**Who and why**
Our consortium of field stations builds its own aircraft to carry air-sampling and camera instruments over coast and farmland. Instruments change between flights, and crews of two work from remote strips. We need a fixed-wing unmanned aircraft with a pusher propeller and twin tail booms, so that the nose stays in clean air.

**Volume**
- 40 aircraft a year, built in small batches.

**Payload**
- 12 kg. It must also fly balanced with any lighter load, down to none.
- Room for an instrument of 150 x 90 x 130 mm, reached from above.
- Instruments bolt down with M5 screws on a 25 mm grid.
- On-board supply of 7.4 V nominal, as our instruments use.

**Flight**
- Cruise at 30 m/s for 4 hours with full payload.
- Stall at 22 m/s or less, ready to land at full mass.
- Manoeuvres and gusts to 3.5 g at full mass.

**Ground**
- Rolls off and lands on hard strips, at sink rates to 1.8 m/s.
- Span up to 5.0 m, length up to 3.3 m, height up to 1.0 m, for the stations' shelters.
- Take-off mass up to 65 kg.
- Comes apart for a van: no piece larger than 2.2 x 1.6 x 1.0 m.

**Safety and weather**
- Losing one on-board power source leaves the controls live.
- Propulsion can be stopped by remote command and by a switch on the outside, with the controls still live.
- Flies in light rain and stands in full sun.

**Open**
- Layout, materials, processes and suppliers are the designer's choice.

---

**Four hours at 30 m/s**

I start with energy, because it sets the mass. For a draggy aircraft with fixed wheels I assume a lift-to-drag ratio of 10. At 57 kg that is 56 N of drag, or 1.7 kW at 30 m/s, and 2.8 kW at the shaft with a propeller efficiency of 0.6. Four hours take 11 kWh. Batteries at 200 Wh/kg would weigh 56 kg, nearly the whole take-off limit. A two-stroke at 0.6 kg/kWh burns 6.7 kg, so it is petrol. The tank is 400 x 176 x 195 outside with 3 mm walls and holds about 12 litres, or 9 kg. I buy a 120 cc opposed twin of 8 kW at 7,000 rpm, which leaves power for take-off and climb. It turns a 635 mm propeller directly with 10.9 N m.

My budget is 35 kg empty, 9 kg of fuel and 12 kg of payload: 56 kg. I size structure for 57 kg.

**A wing that parts at the booms**

The wing has about 1.44 m² on a 4.5 m span. Stalling at 22 m/s needs a lift coefficient of 559 / (0.5 x 1.225 x 22² x 1.44) = 1.3, so I add flaps inboard of the ailerons.

A one-piece wing does not fit the van. Two halves of 2.15 m just would, but each boom would then hang under an unbroken panel. I split the wing at the booms instead, so that one printed pylon is both the joint's rib and the boom's socket. The outer panel with its spar stub is 1.83 m long.

Bending runs through telescoping tubes. At 3.5 g each half lifts 980 N, about 0.9 m outboard of the pod's saddle. The 36 x 2.8 joiner has a section modulus of 2,250 mm³ and sees 980 x 900 / 2,250 = 392 MPa. Aluminium 6061 would yield; 7075-T6, at about 480 MPa, does not. Aircraft practice also asks that it not break at 1.5 times that load, or 1.5 x 882,000 = 1,323,000 N mm. So thick a tube yields right through before it folds: with a plastic modulus of 3,094 mm³ it carries 480 x 3,094 = 1,485,000 N mm. The 30 x 2.5 outer spar sees about 320 MPa at the boom. Beyond its end at 1,500 mm, two thin 7075 caps carry the wing. Each tube slides in the next with 0.4 mm of play. A 14 mm rear joiner holds the wing's angle, two M5 bolts draw each inner panel home, and screwed latches tie on the outer one.

**Closing the tail**

A level tailplane with two fins has three surfaces to drive. An inverted V needs two surfaces and two servos, and its bridge ties the booms into a frame. I slope the panels at 35.5 degrees. One panel at a lift coefficient of 1 and 30 m/s carries about 70 N; on 1.25 m of a 48 x 1.2 boom that is 43 MPa. The booms stand 1,340 mm apart and clear the propeller's tips by 329 mm.

**Balancing an empty bay**

Engine and tail are heavy aft, so both batteries go in the nose. The payload sits ahead of the wing and the tank under the spar. Without payload the balance would still move aft. I put eight steel plates of 0.49 kg on studs in the nose; one comes off for each 1.5 kg of payload. Moving the payload bay to the centre of gravity would avoid them, but the tank needs that place, since its weight changes in flight.

The hatch leaves the pod open on top. An aluminium sill, 12 x 4, therefore runs unbroken along each side from the nose frame to the front gear frame. It is bonded to the wall, because buckling and not stress is its risk.

**Landing without dampers**

The main gear is one 7075 strip, 12 mm thick, tapering from 73 to 30 mm. Bolting through it is simpler, but a hole roughly doubles the local stress. At 2.1 kN a wheel the clamp section already has 2,100 x 286 / 1,581 = 380 MPa. So the strip has no hole in its span and rocks in padded clamps. Each arc is rolled 3 degrees too far and opened to size, which I estimate keeps it elastic to 440 MPa.

The nose wheel trails on a fork. Its friction ring spring takes 90 to 1,250 N at the wheel over 31 mm, about 20 J, and gives back only part of it. A plain coil would return nearly all and bounce the nose. With the wheel fully up, 1,250 N on it and half as much drag, the 20 mm strut sees (625 x 211 + 1,250 x 37) / 785 = 227 MPa at its lower bearing. Its bearings sit 46 mm apart and take about 4.5 and 3.9 kN, against static ratings of 5 and 4.75.

**Ten equal servos**

One 3.2 N m servo, good for 1.1 N m steadily, does every job. With assumed hinge coefficients of 0.2 to 0.5, an aileron needs 551 x 0.759 x 0.088² x 0.2 = 0.65 N m at cruise, a ruddervator about 0.3, and a flap about 0.6 at 22 m/s. A flap's longer horn gears that down further. The nose wheel is steered through a sprung link that gives above 70 N, below the servo's 107 N at stall. The throttle lever needs little. Each surface turns on a 3 mm rod, with a reamed hanger beside its horn to limit play.

**Making forty a year**

Laid-up composite skins would be lighter, but each would take hours of hand lay-up and cure in its mould. I stay inside the mass limit with vacuum-formed ABS over laser-cut plywood ribs, which asks for draft and trimmed edges. Small hollow shapes are sintered nylon, with lands in place of feather edges. The nose frame and the front gear frame are laser-cut aluminium; tubes are sawn, and most leg parts turned or milled. The tank is rotationally moulded. The cowls are nylon lined with heat shield, since the silencers reach 300 °C. Forty a year isn't shown yet: the hours that each aircraft takes still have to be added up.

**Wires, fuel and taking it apart**

Two packs feed the 7.4 V bus, each through its own fuse and ideal diode. Wing leads part at blind-mate plugs that float in soft grommets, so the spars and not the plugs take load. The tail's leads run inside the booms. Fuel passes a normally closed valve that shares the ignition's supply.

Frames are bonded in a jig, the sills laid in and the pod closed over them. Gear, tank, engine and equipment follow, then wing, covers and tail. The tank slides out through the hatch once the bay ahead is cleared and its hoses, filler neck and post are off.

**Against the brief**

- Payload: the mass budget carries 12 kg, and the plate has 5.5 mm holes at 25 mm pitch: met. The plate leaves 164 x 104 between its own screws' heads, with about 150 mm clear below the leads, so the instrument of 150 x 90 x 130 goes in from above through the hatch: met.
- Balance with any load: I estimate 23 to 33% of mean chord; to be tested by weighing.
- Supply: specified, but the circuit isn't complete. The bus is 7.4 V. A two-pole socket in the hatch frame, just behind the bay, is fed from the board through a 10 A fuse, which still has to be placed there.
- Endurance, stall and 3.5 g: to be tested. The spar tubes pass by sum, but skins and joints need a load test.
- Strips and sink rate: to be tested. I estimate 2.1 kN a wheel for 57 kg at 2.1 m/s, so 1.8 m/s gives about 1.8 kN. The take-off run is still to be worked out, and I have to ask how long the strips are.
- Size: met, 4.50 m span (limit 5.0), 2.95 m long with the pitot cover (3.3), 0.90 m high (1.0).
- Take-off mass: met on the budget, 56 kg of 65.
- Van: met, within 2.2 x 1.6 x 1.0 m. The pod is 1.97 m long and up to 0.86 m high with its propeller on; the tail is 1.39 m wide.
- One power source lost: the ratings suffice by sum, but the circuit isn't complete. Ten stalled servos draw 40 A, the payload's outlet up to 10 A and the rest under 3 A, so 53 A in all. A 30 A fuse would cover steady use but blow at that. So each pack, with its fuse and diode, is rated at 60 A and has 6 mm² leads, to carry the whole bus alone. The thicker leads cost about 0.1 kg. The fuses and diodes are only specified so far: they must be placed on the bare board, and their heat worked out, before release.
- Stopping: missed so far. An outside switch and a remotely held relay lie in series in the ignition's supply, but the relay's circuit is only specified. Its coil, its holding capacitor and the autopilot's two lines to it still have to be worked out and laid out on the board, which is bare in the model. This holds up any engine run, and release.
- Rain and sun: to be tested. The pod and the servo bays drain and surfaces have room to grow. In a fin, rain would stand on the rib below the servo, so a 4 mm hole lets it out there, through the inner skin.

I accept some weak spots. Flying without payload costs 3.9 kg of ballast, and with neither aboard the aircraft must not fly and its tail needs a prop. So the kit needs a tail stand, and a scale for each of the three wheels to prove the balance before each flight. The nose bearings have little in hand. The steering head and nose frame are reamed together and stay a pair. The wheels have no brakes. So the kit also needs chocks that hold full thrust and pull away on a cord from beyond the wing tip. None of this kit is in the model: the stand and the chocks must be drawn, and the scales chosen, before the first engine run.

design.py (build123d, millimetres) builds the pieces and their assembly, and ends with product, the parts list, where each made piece names the folder of its shop programs. Part 1 of 5:

FILE: design.py
"""Twin-boom pusher UAV. x runs forward from the wing's leading edge, y to the left, z up from the floor."""

import math
from collections import defaultdict
from functools import cache
from itertools import pairwise
from typing import NamedTuple

from build123d import *

# Screws in metal threads are set with thread-locker unless they have a lock nut, and hoses are wired onto their barbs

LEFT, RIGHT = 1, -1
BOND = 0.1  # glue line
EDGE_BOND = 0.09  # taken off the trimmed edge of a formed skin, for the glue in a butt seam
ROOT_BOND = 0.28  # on the outside of the top cover, where the formed sheet's thickness strays
SEAM = 0.6  # gap round hatches and covers
PLY, THICK_PLY, FIREWALL_PLY = 4, 6, 9
LEAD_IN = 1  # chamfer on what is pushed home blind
CLEARANCE = {3: 3.4, 4: 4.5, 5: 5.5, 6: 6.6}  # holes for screws
INSERT_LENGTH = {3: 6, 4: 6, 5: 10}

# ---- Pod
POD_ROWS = (  # x, half width, belly, top, fullness of the shoulder and of the bilge (0.7 is an ellipse)
    (-815, 62, 470, 590, 2.5, 1.2),
    (-780, 84, 440, 608, 3.0, 1.5),
    (-740, 99, 412, 620, 3.6, 1.7),
    (-660, 114, 372, 633, 5.0, 2.1),
    (-575, 121, 342, 638, 6.0, 2.4),
    (-450, 125, 315, 639, 6.8, 2.5),
    (-300, 126, 303, 637, 7.0, 2.5),
    (-150, 126, 296, 632, 7.0, 2.5),
    (0, 126, 291, 627, 7.0, 2.5),
    (150, 126, 287, 622, 7.0, 2.5),
    (300, 124, 283, 611, 6.5, 2.5),
    (450, 119, 278, 588, 5.5, 2.4),
    (600, 108, 275, 548, 4.5, 2.1),
    (720, 93, 274, 500, 3.4, 1.8),
    (810, 76, 274, 452, 2.4, 1.4),
    (880, 56, 277, 404, 1.5, 1.1),
    (920, 39, 286, 371, 1.1, 0.9),
    (940, 24, 300, 350, 0.9, 0.8),
    (947, 14, 311, 339, 0.8, 0.8),
    (950, 6, 319, 331, 0.8, 0.8),
)
POD_TAIL, POD_NOSE = POD_ROWS[0][0], POD_ROWS[-1][0]
POD_WALL = 2
WAIST, TUMBLEHOME, CROWN = 0.35, 0.04, 0.03  # height of the widest line, lean of the sides, fall of top and belly
FIREWALL_X = -575
POD_ROOM, HATCH_ROOM, COVER_ROOM = (FIREWALL_X - 50, POD_NOSE - POD_WALL), (80, 900), (FIREWALL_X - 50, 50)  # ends of the forming plugs
HATCH_OUTLINE = ((150, 700), (150, 487), (768, 395), (1008, 700))  # x, z of the seam, from the side
HATCH_CORNER = 26
COVER_FRONT, COVER_FOOT, COVER_CORNER = -4, 562, 11
TONGUE = (60, 12, 40)  # holds the cover's rear edge down: width, reach under the cowl, bonded length
SCOOP_RADIUS, SCOOP_MOUTH, SCOOP_TIP = 38, (FIREWALL_X, 135, 521), (-380, 165, 530)  # axis of the cooling channel
COWL_SPLIT, COWL_SILL, LOWER_COWL_END = 562, 487, -735
CYLINDER_NOTCH = (-770, -686, 596)  # x from, x to, top
LAND_WALL, LAND_BOSS, LAND_FLANGE = 2.5, 12, (5, 6)  # the flange bonds the upper cowl's land to the firewall
SEALING_WASHER = (8, 4, 0.8)  # keeps rain from the avionics under the top cover's screws
FASTENERS = {  # x, then y on the top or belly, or z on the side
    "hatch rear": ((164, "side", 506),),
    "hatch front": ((784, "top", 0),),
    "cover": ((-16, "top", 63),),
    "upper cowl": ((-589, "top", 53), (-591, "side", 573)),
    "lower cowl": ((-595, "side", 474), (-591, "belly", 45)),
}
LANDS = {  # x from, x to, lowest z, highest z
    "hatch rear": (130, 178, 493, 700),
    "hatch front": (770, 825, 412, 700),
    "cover": (-30, 12, 566, 700),
    "upper cowl": (-603, FIREWALL_X, 564, 700),
    "lower cowl": (-605, FIREWALL_X, 300, 484),
}
FRAMES = {  # x of the middle, thickness, top of an open frame
    "nose": (793, 6, 393),
    "ballast": (678, THICK_PLY, 334),
    "bay": (472, PLY, 441),
    "payload": (345, PLY, 460),
    "hatch": (127, THICK_PLY, None),
    "wing": (-33, THICK_PLY, None),
    "front gear": (-245, 4, 548),
    "rear gear": (-352, THICK_PLY, None),
    "firewall": (FIREWALL_X + FIREWALL_PLY / 2, FIREWALL_PLY, None),
}
DECK_BEARERS, LOOM_FRAMES = ("bay", "payload"), ("hatch", "wing", "rear gear")
FRAME_WINDOW = (186, 341, 548, 25)  # width, bottom, top, corner
LOOM_Z, LOOM_SLOT = 598, (136, 22)  # cable way through the frames
LINER = 1.5  # wall and flange of the rubber liners in the cable ways
HAND_HOLE, COAX_SLOT = (768, 32, 48), (178, -34, 56, 16)  # x and size of the way to the steering head's screws; x, y and size
KEEL_DEPTH, NOSE_KEEL_Y, NOSE_KEEL_TAB_Z = 10, 33, 310
BILGE_HOLE = (6, 12, 4)  # the belly falls toward the nose, so spilt fuel and rain run out behind each frame: how far behind, y, diameter
HEAT_SHIELD, HEAT_SHIELD_FRONT = 1, -660  # lines both cowls beside the cylinders and silencers
TAB, TAB_PLAY = 24, 0.25
# The sills are the nose's longerons. They run unbroken under the hatch and the top cover, and carry 1.5 kN each with 1250 N on the nose wheel.
SILL_WIDTH, SILL_THICK, SILL_FRAMES = 12, 4, ("front gear", "wing", "hatch", "payload", "bay", "nose")  # they lie in notches of these frames
DECK_Z, DECK_HALF, DECK_TAB_Y = 338, 86, 36  # top face
AFT_DECK_Z, AFT_DECK_TAB_Y = 447, 55
TRAY_Z, TRAY_TABS = 558, (-300, -200, -70)
SADDLE_Y, SADDLE_Z, SADDLE_LIGHTENING = 101, (548, 614), ((-305, 586, 34),)
FILLER_X, FILLER_Z, FILLER_FLANGE, FILLER_NECK, FILLER_CAP = 48, 628, 80, 44, 50
FILLER_SCREWS, FILLER_SEAT, FILLER_BOSS = 63, 1.2, (7, 9)  # circle of six; flange under their heads; diameter and depth of their bosses
PITOT_Y, PITOT_Z, PITOT_D, PITOT_FROM, PITOT_TO = 22, 347, 6, 868, 1072
PITOT_COVER, FLAG, FLAG_RING = (11, 1034, 1090), (27, 130, 1), (18, 1.5)  # diameter and ends; width, height, thickness; diameter, wire
PITOT_MOUNT = (895, 936)
AERIAL_X, AERIAL_Y, AERIAL_Z, AERIAL_BASE, AERIAL_SCREWS, AERIAL_PLUG = 134, -40, 279, (66, 24), 25, 12
VENT_SPOT, DRAIN_SPOT = (50, "side", 600), (50, "side", 575)  # the drain is on the left, above the fuel, so that it cannot siphon
PANEL_PARTS = {  # in the left side: spot, case over its terminals, bush diameter and length
    "Ignition switch": ((-422, "side", 484), (13.2, 7.9, 13.9), 6, 9),
    "Master switch": ((-385, "side", 484), (29, 17, 27), 12, 12),
    "Charge socket": ((-455, "side", 466), (16, 16, 18), 12, 10),
}
PAYLOAD_SOCKET, PAYLOAD_SOCKET_AT = ((16, 16, 18), 12, 13), (108, 440)  # case, bush diameter and length; y and z in the hatch frame, where it faces the bay
NIPPLE_D, BARB_D, HOSE_D, DECK_NUT_HOLE, TAPPING_PILOT = 7, 3.8, 5, 4.9, 2.3

# ---- Fuel and equipment
TANK_X, TANK_Z, TANK_SIZE, TANK_CORNER, TANK_WALL, TANK_MOUTH = -98, 345, (400, 176, 195), 28, 3, 50
TANK_PORTS, TANK_PORT_Z = (-52, 52, -33), 160  # y of the feed, the drain and the vent: high in the front, where a hand reaches them through the hatch
FEED_WAY, FEED_FRAMES, HOSE_BUSH_HOLE = (-105, 530), ("hatch", "wing", "front gear", "rear gear"), 9  # y and z of the feed hose, which runs aft beside the tank
VALVE_BODY, VALVE_COIL, VALVE_FLANGE, VALVE_SCREWS = 16, (18, 26), (40, 2.5), 30  # the shut-off stands on the hatch frame, over the feed's way
VALVE_INLET, VALVE_OUTLET = (17, 10), 15  # reach of the inlet's barb and its height over the frame; reach of the outlet's barb
TANK_PORT_D, CLUNK, CLUNK_X = 12, (14, 26), -190
TANK_FLOOR_WIDTH, STRAP = 124, (25, 1.2)
TANK_PAD, TANK_PAD_Z, TRAY_PAD_X = (80, 24), 451, -215
TANK_POST, TANK_POST_SCREWS = (40, 574), (20, 564)  # width, top; pitch, height
BUSH_SQUEEZE, BUSH_FLANGE = 0.25, 2  # a rubber bush's wall is squeezed by that much from each side
BATTERY, BATTERY_X, BATTERY_STRAPS = (140, 66, 44), 605, (-38, 38)  # twelve 21700 cells each, in the nose to balance the engine and tail
BATTERY_GAP = 3  # filled with foam, which gives when a cell swells
BATTERY_Y, BATTERIES_WIDTH = (BATTERY[1] + BATTERY_GAP) / 2, 2 * BATTERY[1] + BATTERY_GAP
# Payload and ballast together keep the centre of gravity between 23 and 33 % of the wing's mean chord, with the tank full or empty.
# With no payload all eight plates are aboard, as drawn; one comes off for each 1.5 kg of payload.
BALLAST_X, BALLAST_PLATE, BALLAST_PLATES, BALLAST_POSTS, BALLAST_POST, BALLAST_STUD = 724, (86, 124, 6), 8, (64, 94), (14, 36), (80, 12)  # the stud's length and its depth in the post
PAYLOAD_X, PAYLOAD_PLATE, PAYLOAD_POSTS, PAYLOAD_GRID = 245, (190, 130, 3), (170, 110), 25
LARGE_WASHER_M3 = (9, 3.2, 0.8)  # under each of the payload's posts, so that it does not sink into the plywood
PAYLOAD_SEAT = DECK_Z + LARGE_WASHER_M3[2]
RADIO, RADIO_X = (70, 100, 24), 408
BOARD, BOARD_X, BOARD_POSTS, POST = (82, 186, 2), -305, (72, 176), 6
BOARD_SOCKETS = {  # x and y from the board's middle, height
    "left battery": (34, 52, 11), "right battery": (34, -52, 11), "radio": (35, 26, 7), "steering": (34, -26, 11), "autopilot": (33, 0, 8),
    "left wing": (0, 85, 13), "right wing": (0, -85, 13), "generator": (-34, 52, 11), "master": (-34, -52, 11), "charge": (-34, -72, 11),
    "switch": (-35, 30, 7), "throttle": (-34, 14, 11), "ignition": (-35, -30, 7), "fuel valve": (22, -9, 7),
    "payload": (34, 70, 11),
}
AUTOPILOT, AUTOPILOT_X = (46, 96, 32), -198
GNSS, GNSS_X = (52, 16), -72
IGNITION, IGNITION_AT = (72, 50, 26), (-405, -45)
REGULATOR, REGULATOR_AT, REGULATOR_FINS, REGULATOR_FLANGE, REGULATOR_SCREWS = (66, 50, 14), (40, 410), (11, 16), (86, 3), (77, 38)  # in the cooling air behind the firewall; count and height of its fins
FILTER_AT, FILTER_D, FILTER_HOLE = (-20, 420), 14, 20
FIREWALL_WINDOW = (479, 84, 26)  # z, width, height
PAD = (44, 44, 3)


# ---- Wing and tail
class Blade(NamedTuple):
    """Section of a control surface: its hinge axis, nose radius, chord behind the hinge and droop."""
    x: float
    z: float
    radius: float
    chord: float
    droop: float


class Panel(NamedTuple):
    """A lifting panel, with its span along y. A foil is the control points of its upper and lower face."""
    root: float
    tip: float
    root_foil: tuple
    tip_foil: tuple
    blade: Blade
    ribs: tuple  # y of each rib's middle
    webs: dict  # name: x, thickness, outer end
    tubes: tuple  # x, z, diameter, outer end
    lightening: tuple  # x of each long hole's two centres
    ways: tuple  # x and radius of the round holes for leads
    cover_x: float


class Control(NamedTuple):
    """A control surface between two fixed faces, with its servo bay, lever and travel (trailing edge down is positive)."""
    panel: str
    root: float
    tip: float
    bay: float
    lever: float
    lean: float  # of the horn from upright, toward the nose
    below: bool
    travel: tuple


SKIN, BLADE_SKIN = 1.4, 1
ROOT_FOIL = (((0, 582), (-2, 606), (-62, 643), (-180, 621.4), (-282, 593.8)), ((0, 582), (-1, 566), (-45, 553), (-170, 566), (-279, 568.1)))
TIP_FOIL = (((-122, 582), (-123, 595), (-156, 609), (-235, 606.5), (-282, 593.8)), ((-122, 582), (-123, 572), (-148, 563), (-220, 568), (-279, 568.1)))
FIN_ROOT = ((-1486, 0), (-1487, 12), (-1540, 23), (-1625, 18.4), (-1694, 9.8))
FIN_TIP = ((-1572, 0), (-1573, 8), (-1598, 15), (-1655, 14.7), (-1694, 9.8))
WING_BLADE = Blade(-287, 580, 12, 88, 8)
TAIL_BLADE = Blade(-1700, 0, 9, 60, 0)  # of even chord, so that it rolls from one sheet
BOOM_Y, BOOM_Z, BOOM_D, BOOM_WALL, BOOM_FRONT, BOOM_END = 670, 518, 48, 1.2, 28, -1828
PYLON_WIDTH, PYLON_END, SOCKET_D, BOOM_NOSE, CAP_BOLT_X, BOOM_BOLT_X = 12, -350, 58, 62, 8, -325
BOOM_SEAT, PYLON_SCREWS, PYLON_SCREW_SEAT = -84, ((-26, 582), (-204, 600)), 3.5  # the boom's front end; x and z, and the depth of their counterbores
PYLON_WAY, PYLON_WAY_D, LEAD_BUSH_HOLE = ((-218, 579), (-30, 536)), 8, 12  # the tail's lead runs from the wing to the room behind the nose cap
BOLT_FLAT = 26.5  # seats of the boom's bolts, from its axis
BOOM_PLUG_HOLES = 25  # between the cable ways
SPAR_X, SPAR_Z, JOINER, SLEEVE, SPAR_TUBE = -128, 588, (36, 2.8), (38, 0.8), (30, 2.5)  # diameter, wall; each slides in the next with 0.4 of play
REAR_JOINER_X, REAR_JOINER_Z, REAR_JOINER, REAR_SLEEVE, REAR_JOINER_END = -254, 584, (14, 1.5), (16, 0.8), 721.7
JOINER_STOP = 22  # a disc behind the rear joiner's last bearing
SPAR_STUB, SPAR_END, POD_SLEEVE_END = 250, 1500, 123
FAIRING_LIP = ((-160, 111), (-130, 108.5), (-95, 106), (-65, 109), (-45, 111))  # x and y: the root fairing's top ends in a land of 1, and not in a feather edge
ROOT_FACE, WING_BOLTS, WING_BOSS = 124, ((-70, 590), (-218, 598)), 14  # the wing's flat inner face; x and z of the bolts that draw it to the saddle
PLUG_X, PLUG_Z, PLUG_D, PLUG_NOSE = -182, 591, 14, 25
PLUG_HOLE, PLUG_ROOM, PLUG_FLANGE = 20, 27, (19, 1.5)  # each plug floats 1 each way in a soft grommet, so that the spars take the load
LEAD_PLUG, BAY_PLUG_AT = (7, 22), (20, -24, -31)  # parts a lead; its place under a wing servo's cover
FIN_SPAR_X, FIN_SPAR, FIN_SOCKET = -1598, (12, 1), 12
INNER_ROOT, INNER_TIP, OUTER_ROOT, OUTER_TIP = 128, BOOM_Y - PYLON_WIDTH / 2, BOOM_Y + PYLON_WIDTH / 2, 2020
FIN_FOOT, FIN_HEAD, TAIL_SLOPE, BRIDGE_BEND = 55, 605, 35.5, 90
CUFF_SPIGOT, STUB_WIDE, STUB_NARROW, AILERON_ROOT = 18, 27, 8, 1256
SLEEVE_ROOT = INNER_ROOT + CUFF_SPIGOT - 4
FRONT_WEB, MAIN_WEB, REAR_WEB = SPAR_X + 25, SPAR_X - 26, (-271, PLY)
SHORT_ARM, LONG_ARM, FLAP_ARM_LEAN = 30, 48, 10  # of servos and horns; with the flap up its servo's arm leans aft, and at full flap it gears 2:1
SPAR_CAP, SPAR_CAP_FROM = (3, 9, 5), 1015  # thickness, and depth at each end: they carry the wing beyond the spar tube
NOSE_DOWEL = 8  # backs the seam of the wing's skins
STRINGER, STRINGER_XS = (4, 10), (-193, -233)  # they keep the skins from buckling between the webs
STRINGER_RUNS = {"inner wing": ((147, 357), (444, 659)), "outer wing": ((719, 929), (1015, 1499), (1585, 2019)), "fin": ()}  # between the servo bays
LEAD_WAYS, RIB_RIM = ((-176, 9), (-213, 10)), 7.5
NOTCH_WEB = 4  # the least plywood between a lead's hole and a stringer's notch
PANELS = {  # ribs, webs and tubes
    "inner wing": Panel(INNER_ROOT, INNER_TIP, ROOT_FOIL, ROOT_FOIL, WING_BLADE, (148, 252, 356, 444, 553, 662),
                        {"front": (FRONT_WEB, PLY, INNER_TIP), "main": (MAIN_WEB, THICK_PLY, INNER_TIP), "rear": (*REAR_WEB, INNER_TIP)},
                        ((SPAR_X, SPAR_Z, SLEEVE[0], INNER_TIP), (REAR_JOINER_X, REAR_JOINER_Z, REAR_SLEEVE[0], INNER_TIP)),
                        ((-34, -76),), LEAD_WAYS, -202),
    "outer wing": Panel(OUTER_ROOT, OUTER_TIP, ROOT_FOIL, TIP_FOIL, WING_BLADE, (678, 720, 928, 1016, 1252, 1498, 1586, 1800, 2018),
                        {"front": (FRONT_WEB, PLY, 1254), "main": (MAIN_WEB, THICK_PLY, OUTER_TIP), "rear": (*REAR_WEB, OUTER_TIP)},
                        ((SPAR_X, SPAR_Z, SPAR_TUBE[0], SPAR_END), (REAR_JOINER_X, REAR_JOINER_Z, REAR_JOINER[0], REAR_JOINER_END)),
                        (), LEAD_WAYS, -202),
    "fin": Panel(FIN_FOOT, FIN_HEAD, (FIN_ROOT, tuple((x, -z) for x, z in FIN_ROOT)), (FIN_TIP, tuple((x, -z) for x, z in FIN_TIP)), TAIL_BLADE, (57, 142, 230, 420, 603),
                 {"rear": (-1687, PLY, FIN_HEAD)}, ((FIN_SPAR_X, 0, FIN_SPAR[0], FIN_HEAD),), ((-1624, -1664),), (), -1641),
}
CONTROLS = {
    "inner flap": Control("inner wing", INNER_ROOT, INNER_TIP - STUB_WIDE, 400, LONG_ARM, -30, True, (0, 45)),
    "outer flap": Control("outer wing", OUTER_ROOT + STUB_WIDE, AILERON_ROOT - STUB_NARROW, 972, LONG_ARM, -30, True, (0, 45)),
    "aileron": Control("outer wing", AILERON_ROOT, OUTER_TIP, 1542, SHORT_ARM, 15, False, (-20, 20)),
    "ruddervator": Control("fin", FIN_FOOT, FIN_HEAD, 186, SHORT_ARM, 15, False, (-25, 25)),
}
TIP_ROWS = (  # y, leading edge, trailing edge, share of the thickness, rise
    (OUTER_TIP, -122, -374, 1, 0), (2070, -130, -374, 0.96, 0), (2120, -147, -374, 0.87, 0), (2165, -174, -373, 0.73, 1),
    (2205, -215, -371, 0.55, 3), (2235, -272, -368, 0.34, 6), (2252, -338, -364, 0.14, 9),
)
HINGE_ROD, ROD_SEAT, HINGE_PLAY, END_GAP, BLADE_RIB = 3, 8, 0.3, 2.5, 5
END_PLAY, ROD_FUNNEL = 1.3, 9  # at each end of a surface, which grows 1.5 more than the wing in the sun; the mouth that finds the rod's point
HINGE_BUSH, HINGE_FIT = (4.5, 3), 0.03  # a bush on each side of the reamed hanger leaves an aileron 0.12 degrees of play
ROD_THREAD, PULLER_D = 6, 6  # the threaded end of a rod, and the room round it for an M3 sleeve that draws it out
PUSH_HOLE = 2.5  # in the pylon, for a pin that pushes the inner wing's rod out
ROD_LOCKS, FOOT_LOCK_Y = {"wing": 10, "fin": 8}, 46  # length of the set screw that locks a hinge rod
HORN, HORN_FOOT, HORN_EYE = 3, (-30, -6), 5  # thickness, ends behind the hinge, radius
HANGER, HANGER_HEAD, HANGER_SLOT = (3, 8), (4, 16), 8  # the hinge beside each horn: thickness, height; its head behind the web; its slot in the surface
LATCHES, LATCH_SIZE, LATCH_SCREWS, LATCH_BLOCK_FROM = {"latch": -27, "rear latch": -229}, (22, 86, 2.5), (636, 652, 702), 628
FOOT_FROM, FOOT_TO, FOOT_WALL, FOOT_ARC, FOOT_BOLTS, FOOT_LEAD_X = -1772, -1466, 3, 112, (-1540, -1672), -1640
FOOT_LIP = 2  # the land in which the saddle ends on each side of the boom, in place of a feather edge
FOOT_LEAD_HOLE, FOOT_LEAD_BORE = 14, 9  # a spigot of the foot lines the boom's hole
BRIDGE_SCREWS, BRIDGE_BOSS = (-1637, 86), (7, 11)  # x and y; diameter and depth

# ---- Servos and linkages
SERVO_CASE, SERVO_EARS, SERVO_HOLES = (40.4, 20), (54.5, 2.5), (49.5, 10)  # standard 40 x 20 servo
SERVO_UP, SERVO_DOWN, SERVO_OFFSET, SPLINE_D, ARM_FACE, ARM_THICK = 10, 26.7, 10.1, 5.9, 17, 3
SERVO_COVER, SERVO_FRAME, SERVO_WINDOW, COVER_SCREWS = (69, 83, 1.5), (68, 84, 3), (59, 62), (58, 73)
SERVO_SHIFT = 4.5  # of the ears from the middle of the bay
SERVO_TAB, ARM_SLOT = (-11, 16), (62, 18)  # middle and width of a frame's tabs, which lie in notches of the ribs; a flap's slot in the lower skin
BAY_DRAIN = (-165, 4)  # lets rain out of an aileron's servo bay at its lowest point, behind the spar cap: x, diameter
FIN_DRAIN = (-1588, 147, 4)  # the same for a fin's, in the inner skin just above the rib below the servo: x, y, diameter
BRACKET, BRACKET_SCREWS = (25, 20, 3, 8), (10, 20)  # foot, leg, wall, width
BALL_D, BALL_WIDTH, ROD_END = 7.94, 6, (12, 4.5, 21, 5.6)  # M3 ball link: eye, its width, reach, shank

# ---- Landing gear
MAIN_X, TRACK, BOW_TOP, BOW_THICK, BOW_RADIUS, BOW_LEG_Y, BOW_MIDDLE, BOW_TOE = -298, 728, 294, 12, 216, 334, 73, 30
# The bow has no hole and no step in its span. It rocks in two padded clamps, so that its middle springs too.
# On tyres of 200 N/mm it takes 57 kg at 2.1 m/s with 2.1 kN a wheel: 385 MPa at the clamps, and 350 where the arcs begin.
# Each arc is rolled 3 degrees too far and opened to size, the way a landing bends it. That spends the rolling's residual stress, and it stays elastic to 440 MPa.
BOW_BREAK = 0.3  # all its cut edges are broken by that much
BOW_BOLTS, GEAR_CLAMP, GEAR_PAD, GEAR_PAD_FITTED = (79, 156), (16, 8), (66, 3), 2.6  # pitch of the bolts; width and thickness of a clamp's bar; length and thickness of its pad
GEAR_PLATE, GEAR_PLATE_Z, GEAR_SPACER = (30, 10), 325, 12  # width, thickness
WHEELS = {  # tyre diameter and width, rim diameter and width, width over the bearings, bearing, holes: count, circle, diameter
    "main": (115, 36, 72, 32, 26, "6001", 12, 39, 6),
    "nose": (100, 28, 58, 24, 16, "608", 8, 30, 5),
}
BEARINGS = {"608": (8, 22, 7, 12.5), "6001": (12, 28, 8, 17.1), "6004": (20, 42, 12, 27), "6203": (17, 40, 12, 24.4)}  # bore, outside, width, inner ring
AXLE_D, SPACER_D, HUB_CAP, RIM_FLANGE = 8, 10.5, (28, 2.5), (4, 2.5)
STUB_D, STUB_SHOULDER, STUB_COLLAR, STUB_PRESS = 12, 16, (24, 3), 0.02  # a main axle's shank is pressed through the leg
STUB_THREAD, STUB_RUN_OUT, STUB_TAP = (10, 1.5, 14), 2.5, (4, 0.7, 9)  # diameter, pitch and length: for the lock nut, and for the cap's screw
# With 1250 N and half as much drag on the wheel the strut has 230 MPa, with no step there, and its bearings 4.5 and 3.9 kN of their 5 and 4.75.
STRUT_X, STRUT_D, STRUT_TOP, STRUT_SEAM = 822, 20, 357, (234.5, 3, 0.15)  # the seam's height, the diameter of its round bottom, and its depth
HEAD_BLOCK, HEAD_Z, HEAD_BORE, HEAD_LIP = (52, 60), 286, 40.5, (34, 2)  # the upper bearing thrusts against the lip
HEAD_BOLTS, HEAD_TAP, DOWEL = (40, 30), 10, (6, 16)  # four M6, with a dowel between each pair
DOWEL_SEAT = DOWEL[0] - 0.03  # reamed for a press fit
TILLER_THICK, TILLER_BOSS, STEERING_SERVO_X, NUT_PLATE = 8, 13, 726, (62, 32, 3)
TILLER_FLAT, TILLER_HOLE, TILLER_SCREW_ANGLE, SPRING_LINK = 12, 4.1, 15, (70, 8, 36)  # the screw points past the servo; the link's length, and its barrel
LEG_X, LEG_D, LEG_BORE, LEG_BOSS = 848, 23, 19, 16
KNEE_Z, KNEE_HEIGHT, KNEE_SOCKET, KNEE_BOSS, KNEE_FLOOR = 152, 22, 18, 14, 3
COLLAR_Z, COLLAR_HEIGHT, COLLAR_SOCKET, COLLAR_BEVEL = 102, 18, 12, 6.5  # the bevel keeps 5 from the tyre at full bump
FORK_PIVOT, FORK_LINK, NOSE_AXLE, WRIST_Z = (867, 111), (857, 84), (804, 50), 115
FORK_GAP, FORK_THICK, FORK_TRAVEL, LINK_THICK, PIN_D = 32, 4, 24, 6, 4
LINK_EYES, WRIST_BUSH = (7.5, 6), 8  # the wrist pin is a hardened dowel in a bush: 480 and 140 MPa at the spring's 4.9 kN
FORK_PIN_D, FORK_SPIGOT, FORK_FLUTES = 10, 3.8, (4, 4, 2, 0.4, 18)  # length of a pin's ends in the plates; count, pitch, width and depth of the flutes, and the first from the link's pin
# The friction spring is 46.2 free and 45.6 fitted: 90 to 1250 N at the wheel. It takes 20 J and gives a third of it back.
PLUNGER_HEIGHT, PLUNGER_STEM, LEG_SPRING = 16.4, 13.8, (18.1, 14.4)
DOG_SCREW = (5, 6, 3.5, 1.25)  # thread, length, and the diameter and length of the point that keys the spring cylinder
SLIP, RUNNING, SEAT_FIT, STRETCH = 0.04, 0.06, 0.01, 0.025  # a slip fit takes retaining compound; bearing seats are M7; rubber is stretched by that share
BUSH_PRESS = 0.02  # of a wrapped bush in its reamed seat

# ---- Engine
THRUST_Z, PROP_X, PROP_D, PROP_PITCH, PROP_HUB, PROP_ANGLE = 545, -855, 635, 381, (44, 24), 33
PROP_BOLTS, PROP_PILOT, PROP_WASHER = 29, 10, (44, 4)  # six M5
PROP_ROWS = ((14, 28, 17), (45, 35, 14), (85, 48, 10), (140, 56, 7.5), (200, 52, 5.5), (255, 41, 4), (298, 25, 2.6), (PROP_D / 2, 9, 1.2))  # radius, chord, thickness
ENGINE_BOLTS, STANDOFF, BUFFER, BACKPLATE = 80, (18, 50), (25, 20), (104, 6)
CRANKCASE_D, CYLINDER_X, FIN_SIZE, FIN_PITCH, CYLINDER_FROM, CYLINDER_TO = 76, -728, (70, 68), 7, 46, 126
SILENCER = (46, 62, 477, -716, -790)  # diameter, y, z, front, rear
THROTTLE_X, THROTTLE_Y, THROTTLE_SERVO_X, THROTTLE_TRAVEL = -690, 23, -500, 75


# ======== Shapes that several pieces share

ON_FLOOR = (Align.CENTER, Align.CENTER, Align.MIN)
HANGING = (Align.CENTER, Align.CENTER, Align.MAX)


def sin(degrees):
    return math.sin(math.radians(degrees))


def cos(degrees):
    return math.cos(math.radians(degrees))


def corners(length, width):
    return [(i * length / 2, j * width / 2) for i in (-1, 1) for j in (-1, 1)]


def solve(function, low, high):
    """Where a function that changes its sign once between low and high is zero."""
    rising = function(high) > function(low)
    for _ in range(22):
        middle = (low + high) / 2
        low, high = (low, middle) if (function(middle) > 0) == rising else (middle, high)
    return middle


def spline(points):
    return Edge.make_spline([Vector(p) for p in points], parameters=list(range(len(points))))


def closed(*runs):
    """A loop of splines (lists of points) and straights, which fill the gaps between them and pass through single points."""
    runs = [[Vector(p) for p in run] for run in runs]
    edges = []
    for run, following in zip(runs, runs[1:] + runs[:1]):
        if len(run) > 1:
            edges.append(spline(run))
        if (run[-1] - following[0]).length > 1e-6:
            edges.append(Edge.make_line(run[-1], following[0]))
    return Wire(edges)


def rod(diameter, start, end):
    start, end = Vector(start), Vector(end)
    return Solid.make_cylinder(diameter / 2, (end - start).length, Plane(start, z_dir=end - start))


def along_x(diameter, start, end, y=0, z=0):
    return rod(diameter, (start, y, z), (end, y, z))


def block(x0, x1, y0, y1, z0, z1):
    return Solid.make_box(x1 - x0, y1 - y0, z1 - z0, Plane((x0, y0, z0)))


def lever_face(a, radius_a, b, radius_b):
    """Two circles and the tangents between them."""
    a, b = Vector(a), Vector(b)
    along = (b - a).normalized()
    lean = math.degrees(math.acos((radius_a - radius_b) / (b - a).length))
    left, right = along.rotate(Axis.Z, lean), along.rotate(Axis.Z, -lean)
    return Face(Wire([
        Edge.make_line(a + right * radius_a, b + right * radius_b),
        Edge.make_three_point_arc(b + right * radius_b, b + along * radius_b, b + left * radius_b),
        Edge.make_line(b + left * radius_b, a + left * radius_a),
        Edge.make_three_point_arc(a + left * radius_a, a - along * radius_a, a + right * radius_a)]))


def upward(face):
    return face if face.normal_at().Z > 0 else -face


def handed(part, hand):
    """The part itself, or its mirror image for the other side."""
    return part if hand > 0 else mirror(part, about=Plane.XZ)


def turned(profile):
    """A body of revolution about z from its (radius, z) corners."""
    with BuildPart() as part:
        with BuildSketch(Plane.XZ):
            Polygon(*profile, align=None)
        revolve(axis=Axis.Z)
    return part.part


def make_tube(diameter, wall, length):
    with BuildPart() as tube:
        with BuildSketch():
            Circle(diameter / 2)
            Circle(diameter / 2 - wall, mode=Mode.SUBTRACT)
        extrude(amount=length)
    return tube.part


def make_spigot_tube(diameter, wall, length):
    """A tube with a lead-in at both ends."""
    with BuildPart() as tube:
        add(make_tube(diameter, wall, length))
        chamfer([edge for edge in tube.edges().filter_by(GeomType.CIRCLE) if math.isclose(edge.radius, diameter / 2)], LEAD_IN)
    return tube.part


def make_ring(outside, bore, length):
    return make_tube(outside, (outside - bore) / 2, length)


# ======== The pod's lines


def pod_row(x):
    """The pod's sizes at x, on curves that pass through the rows and never overshoot them."""
    def rate(k, i):
        steps = [(b[i] - a[i]) / (b[0] - a[0]) for a, b in pairwise(POD_ROWS[max(k - 1, 0):k + 2])]
        return 2 * steps[0] * steps[-1] / (steps[0] + steps[-1]) if steps[0] * steps[-1] > 0 else 0

    k = min(max(sum(row[0] <= x for row in POD_ROWS) - 1, 0), len(POD_ROWS) - 2)
    a, b = POD_ROWS[k:k + 2]
    step = b[0] - a[0]
    t = (x - a[0]) / step
    return [(1 + 2 * t) * (1 - t) ** 2 * a[i] + t * (1 - t) ** 2 * step * rate(k, i) + t * t * (3 - 2 * t) * b[i] + t * t * (t - 1) * step * rate(k + 1, i) for i in range(1, 6)]


def pod_point(x, t, upper):
    """A point of the left side: t runs from the ridge or keel (0) to the widest line (1)."""
    half, belly, top, shoulder, bilge = pod_row(x)
    waist = belly + WAIST * (top - belly)
    end, corner, weight = (top, top - CROWN * half, shoulder) if upper else (belly, belly + CROWN * half, bilge)
    a, b, c = (1 - t) ** 2, 2 * weight * t * (1 - t), t * t
    return Vector(x, (b * (1 - TUMBLEHOME) + c) * half / (a + b + c), (a * end + b * corner + c * waist) / (a + b + c))


def pod_normal(x, t, upper):
    here = pod_point(x, t, upper)
    return (pod_point(x + 0.01, t, upper) - here).cross(pod_point(x, t + 1e-4, upper) - here).normalized() * (1 if upper else -1)


def pod_curves(x, wall):
    """The upper and the lower curve of the left side at x, from ridge to keel, a wall's thickness under the outside."""
    curves = []
    for upper in (True, False):
        points = []
        for k in range(15):
            t = k / 14 - 0.7 * math.sin(math.tau * k / 14) / math.tau
            normal = pod_normal(x, t, upper)
            inward = Vector(0, normal.Y * (k > 0), normal.Z * (k < 14))
            points.append(pod_point(x, t, upper) - inward * (wall / inward.dot(normal)))
        curves.append(points)
    return curves[0], [curves[0][-1], *curves[1][-2::-1]]


def mirrored(points):
    return [Vector(p.X, -p.Y, p.Z) for p in reversed(points)]


def pod_stations(start, end):
    """Where a loft's sections lie: they crowd toward the nose, and at the loft's ends."""
    first, last = (math.sqrt(POD_NOSE + 1 - x) for x in (start, end))
    count = min(max(round((first - last) * 4), 3), 66)
    return [POD_NOSE + 1 - (first + (last - first) * k / count) ** 2 for k in (0, 0.4, *range(1, count), count - 0.4, count)]


@cache
def pod_body(start, end, wall=0.0):
    """The solid pod between two stations, or the room inside its wall."""
    sections = []
    for x in pod_stations(start, end):
        upper, lower = pod_curves(x, wall)
        sections.append(closed(upper, lower, mirrored(lower), mirrored(upper)))
    return Solid.make_loft(sections)


def pod_spot(x, face, size, side=LEFT):
    """A plane on the outside of the pod, with z outward: at y = size on the top or belly, at z = size on the side."""
    upper = face != "belly"
    t = solve(lambda t: tuple(pod_point(x, t, upper))[2 if face == "side" else 1] - size, 0, 1)
    point, normal = pod_point(x, t, upper), pod_normal(x, t, upper)
    return Plane((point.X, point.Y * side, point.Z), z_dir=(normal.X, normal.Y * side * (size != 0), normal.Z))


def bilge(x, y):
    """Height of the glue line on the inside of the belly."""
    spot = pod_spot(x, "belly", y)
    return spot.origin.Z - (POD_WALL + BOND) / spot.z_dir.Z


def fasteners(*names):
    return [pod_spot(*spot, side) for name in names for spot in FASTENERS[name] for side in ((LEFT, RIGHT) if spot[2] else (LEFT,))]


def bore(spot, diameter, depth, above=3):
    return rod(diameter, spot.origin + spot.z_dir * above, spot.origin - spot.z_dir * depth)


def scoop(grown):
    mouth, tip = Vector(SCOOP_MOUTH), Vector(SCOOP_TIP)
    return rod(2 * (SCOOP_RADIUS + grown), mouth + (mouth - tip) * 0.3, tip + (tip - mouth) * 0.3)


def seam_face(outline, radius, grown):
    """The side view of a hatch, with its lower corners rounded."""
    with BuildSketch() as face:
        Polygon(*outline, align=None)
        fillet(face.vertices().sort_by(Axis.Y)[:2], radius)
        if grown:
            offset(amount=grown, kind=Kind.INTERSECTION)
    return face.face()


def hatch_face(grown=0.0):
    return seam_face(HATCH_OUTLINE, HATCH_CORNER, grown)


def cover_face(grown=0.0):
    return seam_face(((FIREWALL_X - 60, 700), (FIREWALL_X - 60, COVER_FOOT), (COVER_FRONT, COVER_FOOT), (COVER_FRONT, 700)), COVER_CORNER, grown)


def across_pod(face):
    return Solid.extrude(Plane.XZ.offset(-200) * face, Vector(0, -400, 0))


def filler_screws():
    return [(FILLER_SCREWS / 2 * cos(30 + 60 * k), FILLER_SCREWS / 2 * sin(30 + 60 * k)) for k in range(6)]


def pod_holes(side):
    """Start, end and diameter of the holes in one half of the pod."""
    upright = [(STRUT_X, 0, 260, 290, STRUT_D + 3), (FILLER_X, 0, 640, 612, FILLER_NECK + 1)]
    upright += [(MAIN_X + x, y, 295, 325, GEAR_SPACER + 1) for x, y in corners(*BOW_BOLTS) if y * side > 0]
    upright += [(FILLER_X + x, y, 632, 618, FILLER_BOSS[0] + 0.5) for x, y in filler_screws() if y * side > 0]
    behind, beside, drain = BILGE_HOLE
    for name, y in [*((name, beside) for name in FRAMES if name != "firewall"), ("nose", NOSE_KEEL_Y + THICK_PLY / 2 + drain)]:
        x = frame_faces(name)[0] - behind
        upright.append((x, side * y, bilge(x, y) - 6, bilge(x, y) + 3, drain))
    if side == RIGHT:
        upright.append((AERIAL_X + AERIAL_PLUG, AERIAL_Y, 280, 302, 12))
    holes = [(Vector(x, y, start), Vector(x, y, end), diameter) for x, y, start, end, diameter in upright]
    fittings = [(VENT_SPOT, NIPPLE_D + BOND)] if side == RIGHT else [(DRAIN_SPOT, NIPPLE_D + BOND), *((spot, bush + 0.2) for spot, _, bush, _ in PANEL_PARTS.values())]
    for spot, diameter in fittings:
        plane = pod_spot(*spot, side)
        holes.append((plane.origin + plane.z_dir, plane.origin - plane.z_dir * 6, diameter))
    if side == LEFT:
        holes.append((Vector(POD_NOSE - 2, PITOT_Y, PITOT_Z), Vector(POD_NOSE - 45, PITOT_Y, PITOT_Z), PITOT_D + BOND))
    return holes


# ======== The pod's skin


@cache
def pod_half():
    with BuildPart() as half:
        add(pod_body(FIREWALL_X, POD_NOSE))
        split(bisect_by=Plane.ZX.offset(EDGE_BOND))
        add(scoop(0), mode=Mode.SUBTRACT)
        add(pod_body(*POD_ROOM, POD_WALL).cut(scoop(POD_WALL)), mode=Mode.SUBTRACT)
        add([across_pod(hatch_face()), across_pod(cover_face())], mode=Mode.SUBTRACT)
    return half.part


def make_pod_shell(side):
    half = handed(pod_half(), side)
    with BuildPart() as shell:
        add(half)
        add([rod(diameter, start, end) for start, end, diameter in pod_holes(side)], mode=Mode.SUBTRACT)
    return shell.part


def make_hatch():
    with BuildPart() as hatch:
        add(pod_body(130, 840))
        add(pod_body(*HATCH_ROOM, POD_WALL), mode=Mode.SUBTRACT)
        add(across_pod(hatch_face(-SEAM)), mode=Mode.INTERSECT)
        add([bore(spot, CLEARANCE[4], 5) for spot in fasteners("hatch rear", "hatch front")], mode=Mode.SUBTRACT)
    return hatch.part


def root_passages():
    """x, z and diameter of what passes from the pod into the wing."""
    return (SPAR_X, SPAR_Z, SLEEVE[0]), (REAR_JOINER_X, REAR_JOINER_Z, REAR_JOINER[0]), (PLUG_X, PLUG_Z, PLUG_D), *((x, z, WING_BOSS) for x, z in WING_BOLTS)


def cover_notches():
    """They are open below, so that the top cover lifts off with the wings on."""
    return [(x, z, diameter + 2) for x, z, diameter in root_passages()]


def notch_cutters():
    return [across_pod((Pos(x, z - 30) * SlotCenterToCenter(60, width, rotation=90, mode=Mode.PRIVATE)).face()) for x, z, width in cover_notches()]


def make_top_cover():
    notches = notch_cutters()
    with BuildPart() as cover:
        add(pod_body(FIREWALL_X, 10))
        add(pod_body(*COVER_ROOM, POD_WALL), mode=Mode.SUBTRACT)
        add(across_pod(cover_face(-SEAM)), mode=Mode.INTERSECT)
        add([bore(spot, CLEARANCE[4], 5) for spot in fasteners("cover")], mode=Mode.SUBTRACT)
        add(notches, mode=Mode.SUBTRACT)
    return cover.part


def make_cover_tongue():
    width, reach, length = TONGUE
    start, end = FIREWALL_X - reach, FIREWALL_X + length
    with BuildPart() as tongue:
        add(pod_body(start, end, POD_WALL + BOND))
        add(pod_body(start - 2, end + 2, POD_WALL + BOND + LAND_WALL), mode=Mode.SUBTRACT)
        add(block(start - 5, end + 5, -width / 2, width / 2, 600, 700), mode=Mode.INTERSECT)
    return tongue.part


def make_root_fairing(hand):
    """Bonded to the top cover, where it fills the corner between the pod's shoulder and the wing's flat root."""
    notches = notch_cutters()
    with BuildPart() as fairing:
        extrude(Face(whole_section("inner wing", ROOT_FACE - SEAM)), amount=45, dir=(0, -1, 0))
        add([pod_body(-400, 20, -ROOT_BOND), *notches], mode=Mode.SUBTRACT)
        with BuildSketch(Plane.XY.offset(COVER_FOOT)):
            with BuildLine():
                Spline(*FAIRING_LIP)
                Polyline(FAIRING_LIP[-1], (FAIRING_LIP[-1][0], 0), (FAIRING_LIP[0][0], 0), FAIRING_LIP[0])
            make_face()
        extrude(amount=80, dir=(0, 0, 1), mode=Mode.SUBTRACT)
    return handed(fairing.part, hand)


def cylinder_notch():
    start, stop, top = CYLINDER_NOTCH
    with BuildSketch() as notch:
        with Locations(((start + stop) / 2, top - 50)):
            RectangleRounded(stop - start, 100, 8)
    return across_pod(notch.face())


def make_cowl(upper):
    name, end = ("upper cowl", POD_TAIL + 2) if upper else ("lower cowl", LOWER_COWL_END)
    with BuildPart() as cowl:
        add(pod_body(end, FIREWALL_X - SEAM))
        add(pod_body(end - 2, FIREWALL_X + 2, POD_WALL), mode=Mode.SUBTRACT)
        add(block(-900, -500, -200, 200, *((COWL_SPLIT, 700) if upper else (300, COWL_SILL))), mode=Mode.INTERSECT)
        if upper:
            add(cylinder_notch(), mode=Mode.SUBTRACT)
        add([bore(spot, CLEARANCE[4], 5) for spot in fasteners(name)], mode=Mode.SUBTRACT)
    return cowl.part


def make_heat_shield(upper):
    """Stuck to the inside of a cowl, a little short of its edges."""
    end = POD_TAIL + 20 if upper else LOWER_COWL_END + 1
    with BuildPart() as shield:
        add(pod_body(end, HEAT_SHIELD_FRONT, POD_WALL + BOND))
        add(pod_body(end - 2, HEAT_SHIELD_FRONT + 2, POD_WALL + BOND + HEAT_SHIELD), mode=Mode.SUBTRACT)
        add(block(-900, -500, -200, 200, *((COWL_SPLIT + 1, 700) if upper else (300, COWL_SILL - 1))), mode=Mode.INTERSECT)
        if upper:
            add(cylinder_notch(), mode=Mode.SUBTRACT)
    return shield.part


def tongue_room():
    """The recess for the top cover's tongue, in the firewall and in the land behind it: its floor and its half width."""
    return pod_row(FIREWALL_X)[2] - POD_WALL - LAND_WALL - 1.5, TONGUE[0] / 2 + 1


def make_land(name):
    """A band under a seam, with a boss and a hole for an insert for each fastener."""
    floor, half = tongue_room()
    start, end, low, high = LANDS[name]
    depth = POD_WALL + INSERT_LENGTH[4] + 3
    with BuildPart() as room:
        add(pod_body(start - 2, end + 2, POD_WALL + BOND + LAND_WALL))
        add([bore(spot, LAND_BOSS, depth) for spot in fasteners(name)], mode=Mode.SUBTRACT)
        if name == "upper cowl":
            thickness, height = LAND_FLANGE
            flange = block(end - thickness, end + 5, -200, 200, low - 5, high).cut(pod_body(start - 2, end + 6, POD_WALL + BOND + LAND_WALL + height))
            add([flange, block(start - 5, end + 5, -half - 8, half + 8, floor - 5, high)], mode=Mode.SUBTRACT)
    with BuildPart() as land:
        add(pod_body(start, end, POD_WALL + BOND))
        add(room.part, mode=Mode.SUBTRACT)
        add(block(start - 5, end + 5, -200, 200, low, high), mode=Mode.INTERSECT)
        add([bore(spot, 5, depth + 1) for spot in fasteners(name)], mode=Mode.SUBTRACT)
        if name == "upper cowl":
            add(block(FIREWALL_X - TONGUE[1] - 1, end + 5, -half, half, floor, high), mode=Mode.SUBTRACT)
    return land.part


def make_pitot_mount():
    """A hollow plug in the nose, with a sleeve for the probe."""
    start, end = PITOT_MOUNT
    probe = Plane((end + 5, PITOT_Y, PITOT_Z), z_dir=(1, 0, 0))
    with BuildPart() as room:
        add(pod_body(start - 2, end - 3, POD_WALL + BOND + LAND_WALL))
        add(bore(probe, LAND_BOSS, end - start + 10), mode=Mode.SUBTRACT)
    with BuildPart() as mount:
        add(pod_body(start, end, POD_WALL + BOND))
        add([room.part, bore(probe, PITOT_D + 2 * BOND, end - start + 10)], mode=Mode.SUBTRACT)
    return mount.part


def make_filler_pad():
    """Levels the pod's back under the filler's flange, and takes its screws in bosses that pass the skin."""
    diameter, depth = FILLER_BOSS
    with BuildPart() as pad:
        with BuildSketch(Plane.XY.offset(FILLER_Z)):
            with Locations((FILLER_X, 0)):
                Circle(FILLER_FLANGE / 2)
                Circle(FILLER_NECK / 2 + 0.3, mode=Mode.SUBTRACT)
        extrude(amount=-10)
        add(pod_body(FILLER_X - 50, FILLER_X + 50, -BOND), mode=Mode.SUBTRACT)
        with Locations(*[(FILLER_X + x, y, FILLER_Z) for x, y in filler_screws()]):
            Cylinder(diameter / 2, depth, align=HANGING)
            Hole(TAPPING_PILOT / 2)
    return pad.part

def make_aerial_plinth():
    with BuildPart() as plinth:
        with BuildSketch(Plane.XY.offset(AERIAL_Z)):
            with Locations((AERIAL_X, AERIAL_Y)):
                SlotOverall(AERIAL_BASE[0] + 4, AERIAL_BASE[1] + 4)
                with Locations((AERIAL_PLUG, 0)):
                    Circle(6, mode=Mode.SUBTRACT)
                with GridLocations(2 * AERIAL_SCREWS, 1, 2, 1):
                    Circle(TAPPING_PILOT / 2, mode=Mode.SUBTRACT)
        extrude(amount=25)
        add(pod_body(AERIAL_X - 45, AERIAL_X + 45, -BOND), mode=Mode.SUBTRACT)
    return plinth.part


# ======== The pod's frame. Flat pieces lie about z = 0; a frame's x and y are the aircraft's y and z.


def frame_faces(name):
    x, thickness, _ = FRAMES[name]
    return x - thickness / 2, x + thickness / 2


def frame_face(name):
    """The largest outline that fits the pod over the frame's whole thickness."""
    rear, front = (pod_curves(x, POD_WALL + BOND) for x in frame_faces(name))
    curves = []
    for one, other, pick in zip(rear, front, (min, max)):
        curves.append([Vector(0, min(p.Y, q.Y), pick(p.Z, q.Z)) for p, q in zip(one, other)])
    upper, lower = curves[0], [curves[0][-1], *curves[1][1:]]
    return upward(Face(closed(*[[(p.Y, p.Z) for p in run] for run in (upper, lower, mirrored(lower), mirrored(upper))])))


def tab_slots(y, z, width, height, headroom=0):
    with Locations((y, z + headroom / 2), (-y, z + headroom / 2)):
        Rectangle(width + TAB_PLAY, height + TAB_PLAY + headroom, mode=Mode.SUBTRACT)


def tank_post_screws():
    pitch, height = TANK_POST_SCREWS
    return [(side * pitch / 2, height) for side in (LEFT, RIGHT)]


def regulator_screws():
    return [(REGULATOR_AT[0] + y, REGULATOR_AT[1] + z) for y, z in corners(*REGULATOR_SCREWS)]


def valve_screws():
    return [(FEED_WAY[0], FEED_WAY[1] + way * VALVE_SCREWS / 2) for way in (-1, 1)]


def on_nose_frame(points):
    return [(y, HEAD_Z + z) for y, z in points]


def sill_notches(name):
    rear, front = (sill_edge(x) for x in frame_faces(name))
    floor, height = min(rear.Y, front.Y) - SILL_WIDTH - BOND / 2, SILL_THICK / sill_plane().z_dir.Z + rear.Z - front.Z + BOND
    with Locations(*[(side * (floor + SILL_WIDTH), (rear.Z + front.Z) / 2) for side in (LEFT, RIGHT)]):
        Rectangle(2 * SILL_WIDTH, height, mode=Mode.SUBTRACT)


def make_frame(name):
    _, thickness, top = FRAMES[name]
    width, bottom, lintel, corner = FRAME_WINDOW
    with BuildPart() as frame:
        with BuildSketch():
            add(frame_face(name))
            if top:
                with Locations((0, top + 200)):
                    Rectangle(400, 400, mode=Mode.SUBTRACT)
            if name == "nose":
                with Locations((0, HEAD_Z + HEAD_BLOCK[1] + 50)):
                    RectangleRounded(104, 100, 10, mode=Mode.SUBTRACT)
                with Locations(*on_nose_frame(head_bolts())):
                    Circle(CLEARANCE[6] / 2, mode=Mode.SUBTRACT)
                with Locations(*on_nose_frame(head_dowels())):
                    Circle(DOWEL[0] / 2, mode=Mode.SUBTRACT)
            elif name == "firewall":
                with Locations((SCOOP_MOUTH[1], SCOOP_MOUTH[2]), (-SCOOP_MOUTH[1], SCOOP_MOUTH[2])):
                    Circle(SCOOP_RADIUS + POD_WALL + 0.8, mode=Mode.SUBTRACT)
                with Locations(*[(y, THRUST_Z + z) for y, z in corners(ENGINE_BOLTS, ENGINE_BOLTS)]):
                    Circle(CLEARANCE[6] / 2, mode=Mode.SUBTRACT)
                with Locations((0, FIREWALL_WINDOW[0])):
                    SlotOverall(*FIREWALL_WINDOW[1:], mode=Mode.SUBTRACT)
                with Locations(FILTER_AT):
                    Circle(FILTER_HOLE / 2, mode=Mode.SUBTRACT)
                with Locations(*regulator_screws()):
                    Circle(DECK_NUT_HOLE / 2, mode=Mode.SUBTRACT)
                floor, half = tongue_room()
                with Locations((0, floor + 10)):
                    Rectangle(2 * half, 20, mode=Mode.SUBTRACT)
            elif name not in ("ballast", "rear gear"):  # the rear gear frame shuts the tank's bay off from the ignition
                low, high = DECK_Z - PLY if name in DECK_BEARERS else bottom, top + 50 if top else lintel
                with Locations((0, (low + high) / 2)):
                    RectangleRounded(width, high - low, 6 if name in DECK_BEARERS else corner, mode=Mode.SUBTRACT)
            if name not in ("nose", "firewall"):
                with Locations((0, max(bilge(x, FIREWALL_PLY / 2) for x in frame_faces(name)) + KEEL_DEPTH + BOND)):
                    Rectangle(FIREWALL_PLY + TAB_PLAY, 2 * KEEL_DEPTH, align=(Align.CENTER, Align.MAX), mode=Mode.SUBTRACT)
            if name in SILL_FRAMES:
                sill_notches(name)
            if name in LOOM_FRAMES:
                with Locations((0, LOOM_Z)):
                    SlotOverall(*LOOM_SLOT, mode=Mode.SUBTRACT)
            if name == "hatch":
                with Locations(PAYLOAD_SOCKET_AT):
                    Circle(PAYLOAD_SOCKET[1] / 2 + 0.1, mode=Mode.SUBTRACT)
                with Locations(*tank_post_screws(), *valve_screws()):
                    Circle(DECK_NUT_HOLE / 2, mode=Mode.SUBTRACT)
            if name in FEED_FRAMES:
                with Locations(FEED_WAY):
                    Circle((HOSE_BUSH_HOLE if name == "front gear" else HOSE_D + 1) / 2, mode=Mode.SUBTRACT)
            if name in ("nose", "hatch"):
                tab_slots(DECK_TAB_Y, DECK_Z - PLY / 2, TAB, PLY)
            if name in ("nose", "ballast"):
                tab_slots(NOSE_KEEL_Y, NOSE_KEEL_TAB_Z, THICK_PLY + BOND, TAB)
            if name == "rear gear":
                tab_slots(DECK_TAB_Y, TANK_Z - PLY / 2, TAB, PLY)
            if name in ("rear gear", "firewall"):
                tab_slots(AFT_DECK_TAB_Y, AFT_DECK_Z - PLY / 2, TAB, PLY, thickness - THICK_PLY)
            if name in ("wing", "rear gear"):
                tab_slots(SADDLE_Y, sum(SADDLE_Z) / 2, THICK_PLY, TAB)
            if name in ("front gear", "rear gear"):
                tab_slots(BOW_BOLTS[1] / 2, GEAR_PLATE_Z + GEAR_PLATE[1] / 2, TAB, GEAR_PLATE[1])
        extrude(amount=thickness / 2, both=True)
    return frame.part


def tabs(frame, *places):
    """Tabs that fill a frame's slots."""
    with Locations(*[(FRAMES[frame][0], place) for place in places]):
        Rectangle(FRAMES[frame][1], TAB)


def panel_between(rear, front, low, high):
    start, end = frame_faces(rear)[1], frame_faces(front)[0]
    Polygon((start, low), (end, low), (end, high), (start, high), align=None)


def bilge_line(rear, front, y, count):
    start, end = frame_faces(rear)[1], frame_faces(front)[0]
    return [(x, bilge(x, y)) for x in (start + (end - start) * k / count for k in range(count + 1))]


def make_keel():
    """Backs the seam of the pod's halves, whose edges lie on it. Its x and y are the aircraft's x and z."""
    edge = bilge_line("firewall", "nose", FIREWALL_PLY / 2, 40)
    with BuildPart() as keel:
        with BuildSketch():
            add(upward(Face(closed(edge, [(x, z + KEEL_DEPTH) for x, z in reversed(edge)]))))
        extrude(amount=FIREWALL_PLY / 2, both=True)
    return keel.part


def make_nose_keel():
    """Braces the nose frame beside the steering head, and bears the deck under the ballast. Its x and y are the aircraft's x and z."""
    edge = bilge_line("ballast", "nose", NOSE_KEEL_Y + THICK_PLY / 2, 4)
    with BuildPart() as keel:
        with BuildSketch():
            add(upward(Face(closed(edge, [(edge[-1][0], DECK_Z - PLY)], [(edge[0][0], DECK_Z - PLY)]))))
            for frame in ("ballast", "nose"):
                tabs(frame, NOSE_KEEL_TAB_Z)
        extrude(amount=THICK_PLY / 2, both=True)
    return keel.part


def deck_nuts(x, pattern):
    return [(x + dx, y) for dx, y in corners(*pattern)]


def servo_holes():
    """The ear holes of a servo, about its output."""
    return [(x - SERVO_OFFSET, y) for x, y in corners(*SERVO_HOLES)]


def bracket_holes():
    """The screws of a servo's two brackets: along the case from the output, and along the output's axis from the ears."""
    return [(side * SERVO_HOLES[0] / 2 - SERVO_OFFSET, -along) for side in (-1, 1) for along in BRACKET_SCREWS]


def make_deck():
    start, end = frame_faces("hatch")[1], frame_faces("nose")[0]
    with BuildPart() as deck:
        with BuildSketch():
            Polygon((start, -DECK_HALF), (620, -DECK_HALF), (end, -60), (end, 60), (620, DECK_HALF), (start, DECK_HALF), align=None)
            for frame in ("hatch", "nose"):
                tabs(frame, DECK_TAB_Y, -DECK_TAB_Y)
            with Locations((STEERING_SERVO_X - SERVO_OFFSET, 0)):
                Rectangle(SERVO_CASE[0] + 0.5, SERVO_CASE[1] + 0.5, mode=Mode.SUBTRACT)
            with Locations(*[(STEERING_SERVO_X + x, y) for x, y in servo_holes()]):
                Circle(CLEARANCE[3] / 2, mode=Mode.SUBTRACT)
            with Locations(*[(BATTERY_X + x, side * (BATTERIES_WIDTH / 2 + 2)) for x in BATTERY_STRAPS for side in (LEFT, RIGHT)]):
                Rectangle(STRAP[0] + 2, 4, mode=Mode.SUBTRACT)
            with Locations(*deck_nuts(PAYLOAD_X, PAYLOAD_POSTS)):
                Circle(DECK_NUT_HOLE / 2, mode=Mode.SUBTRACT)
            with Locations((start, 0)):
                Rectangle(2 * FIREWALL_PLY + TAB_PLAY, TAB + TAB_PLAY, mode=Mode.SUBTRACT)  # for the tank post's tenon
            with Locations(COAX_SLOT[:2]):
                SlotOverall(*COAX_SLOT[2:], mode=Mode.SUBTRACT)
            with Locations((HAND_HOLE[0], 0)):
                RectangleRounded(*HAND_HOLE[1:], 8, mode=Mode.SUBTRACT)
            with Locations(*deck_nuts(BALLAST_X, BALLAST_POSTS)):
                Circle(CLEARANCE[6] / 2, mode=Mode.SUBTRACT)
        extrude(amount=PLY / 2, both=True)
    return deck.part


def make_nut_plate():
    """Bonded under the deck, so that the steering servo unscrews from above."""
    length, width, thickness = NUT_PLATE
    with BuildPart() as plate:
        with BuildSketch():
            RectangleRounded(length, width, 4)
            Rectangle(SERVO_CASE[0] + 0.5, SERVO_CASE[1] + 0.5, mode=Mode.SUBTRACT)
        extrude(amount=thickness / 2, both=True)
        with Locations(*corners(*SERVO_HOLES)):
            Hole(1.5)  # M3
    return plate.part


def make_aft_deck():
    with BuildPart() as deck:
        with BuildSketch():
            panel_between("firewall", "rear gear", -DECK_HALF, DECK_HALF)
            for frame in ("firewall", "rear gear"):
                tabs(frame, AFT_DECK_TAB_Y, -AFT_DECK_TAB_Y)
            with Locations(*[(THROTTLE_SERVO_X - x, THROTTLE_Y - ARM_FACE + y) for x, y in bracket_holes()]):
                Circle(CLEARANCE[3] / 2, mode=Mode.SUBTRACT)
            with Locations((-505, 58), (-505, -58)):
                SlotOverall(80, 30, mode=Mode.SUBTRACT)
        extrude(amount=PLY / 2, both=True)
    return deck.part


def make_tank_floor():
    start, end = frame_faces("rear gear")[1], frame_faces("hatch")[1]
    with BuildPart() as floor:
        with BuildSketch():
            with Locations(((start + end) / 2, 0)):
                Rectangle(end - start, TANK_FLOOR_WIDTH)
            tabs("rear gear", DECK_TAB_Y, -DECK_TAB_Y)
            with Locations((-137, 0), (45, 0)):
                SlotOverall(70, 60, mode=Mode.SUBTRACT)
        extrude(amount=PLY / 2, both=True)
    return floor.part


def make_tank_post():
    """Stops the tank from sliding forward, and comes out to let it go. Its x and y are the aircraft's y and z."""
    width, top = TANK_POST
    with BuildPart() as post:
        with BuildSketch():
            with Locations((0, DECK_Z)):
                Rectangle(width, top - DECK_Z, align=(Align.CENTER, Align.MIN))
                Rectangle(TAB, 2 * (PLY + 2))
        extrude(amount=FIREWALL_PLY / 2, both=True)
        with Locations(*tank_post_screws()):
            Hole(CLEARANCE[3] / 2)
    return post.part


def make_saddle():
    """Carries the wing's joiners. Its x and y are the aircraft's x and z."""
    with BuildPart() as saddle:
        with BuildSketch():
            panel_between("rear gear", "wing", *SADDLE_Z)
            for frame in ("rear gear", "wing"):
                tabs(frame, sum(SADDLE_Z) / 2)
            holes = (SPAR_X, SPAR_Z, SLEEVE[0] + BOND), (REAR_JOINER_X, REAR_JOINER_Z, REAR_JOINER[0] + 0.2), (PLUG_X, PLUG_Z, PLUG_D + BOND)
            for x, z, diameter in (*holes, *SADDLE_LIGHTENING, *((*bolt, CLEARANCE[5]) for bolt in WING_BOLTS)):
                with Locations((x, z)):
                    Circle(diameter / 2, mode=Mode.SUBTRACT)
            with Locations(*[(x, TRAY_Z - PLY / 2) for x in TRAY_TABS]):
                Rectangle(TAB + TAB_PLAY, PLY + TAB_PLAY, mode=Mode.SUBTRACT)
        extrude(amount=THICK_PLY / 2, both=True)
    return saddle.part


def make_tray():
    """A closed floor between the avionics and the tank."""
    half = SADDLE_Y - THICK_PLY / 2
    with BuildPart() as tray:
        with BuildSketch():
            panel_between("rear gear", "wing", -half, half)
            with Locations(*[(x, 0) for x in TRAY_TABS]):
                Rectangle(TAB, 2 * (half + THICK_PLY))
            with Locations(*deck_nuts(BOARD_X, BOARD_POSTS)):
                Circle(DECK_NUT_HOLE / 2, mode=Mode.SUBTRACT)
        extrude(amount=PLY / 2, both=True)
    return tray.part


def sill_plane():
    """The plane of the hatch's lower seam, with x along it."""
    (x0, z0), (x1, z1) = HATCH_OUTLINE[1:3]
    return Plane((x0, 0, z0), x_dir=(x1 - x0, 0, z1 - z0), z_dir=(z0 - z1, 0, x1 - x0))


def sill_edge(x):
    """The middle of the left sill's edge against the wall."""
    plane = sill_plane()
    middle = plane.origin + plane.x_dir * ((x - plane.origin.X) / plane.x_dir.X)
    spots = [pod_spot(p.X, "side", p.Z) for p in (middle + plane.z_dir * way * SILL_THICK / 2 for way in (-1, 1))]
    return middle + Vector(0, min(s.origin.Y - (POD_WALL + BOND) / s.z_dir.Y for s in spots), 0)
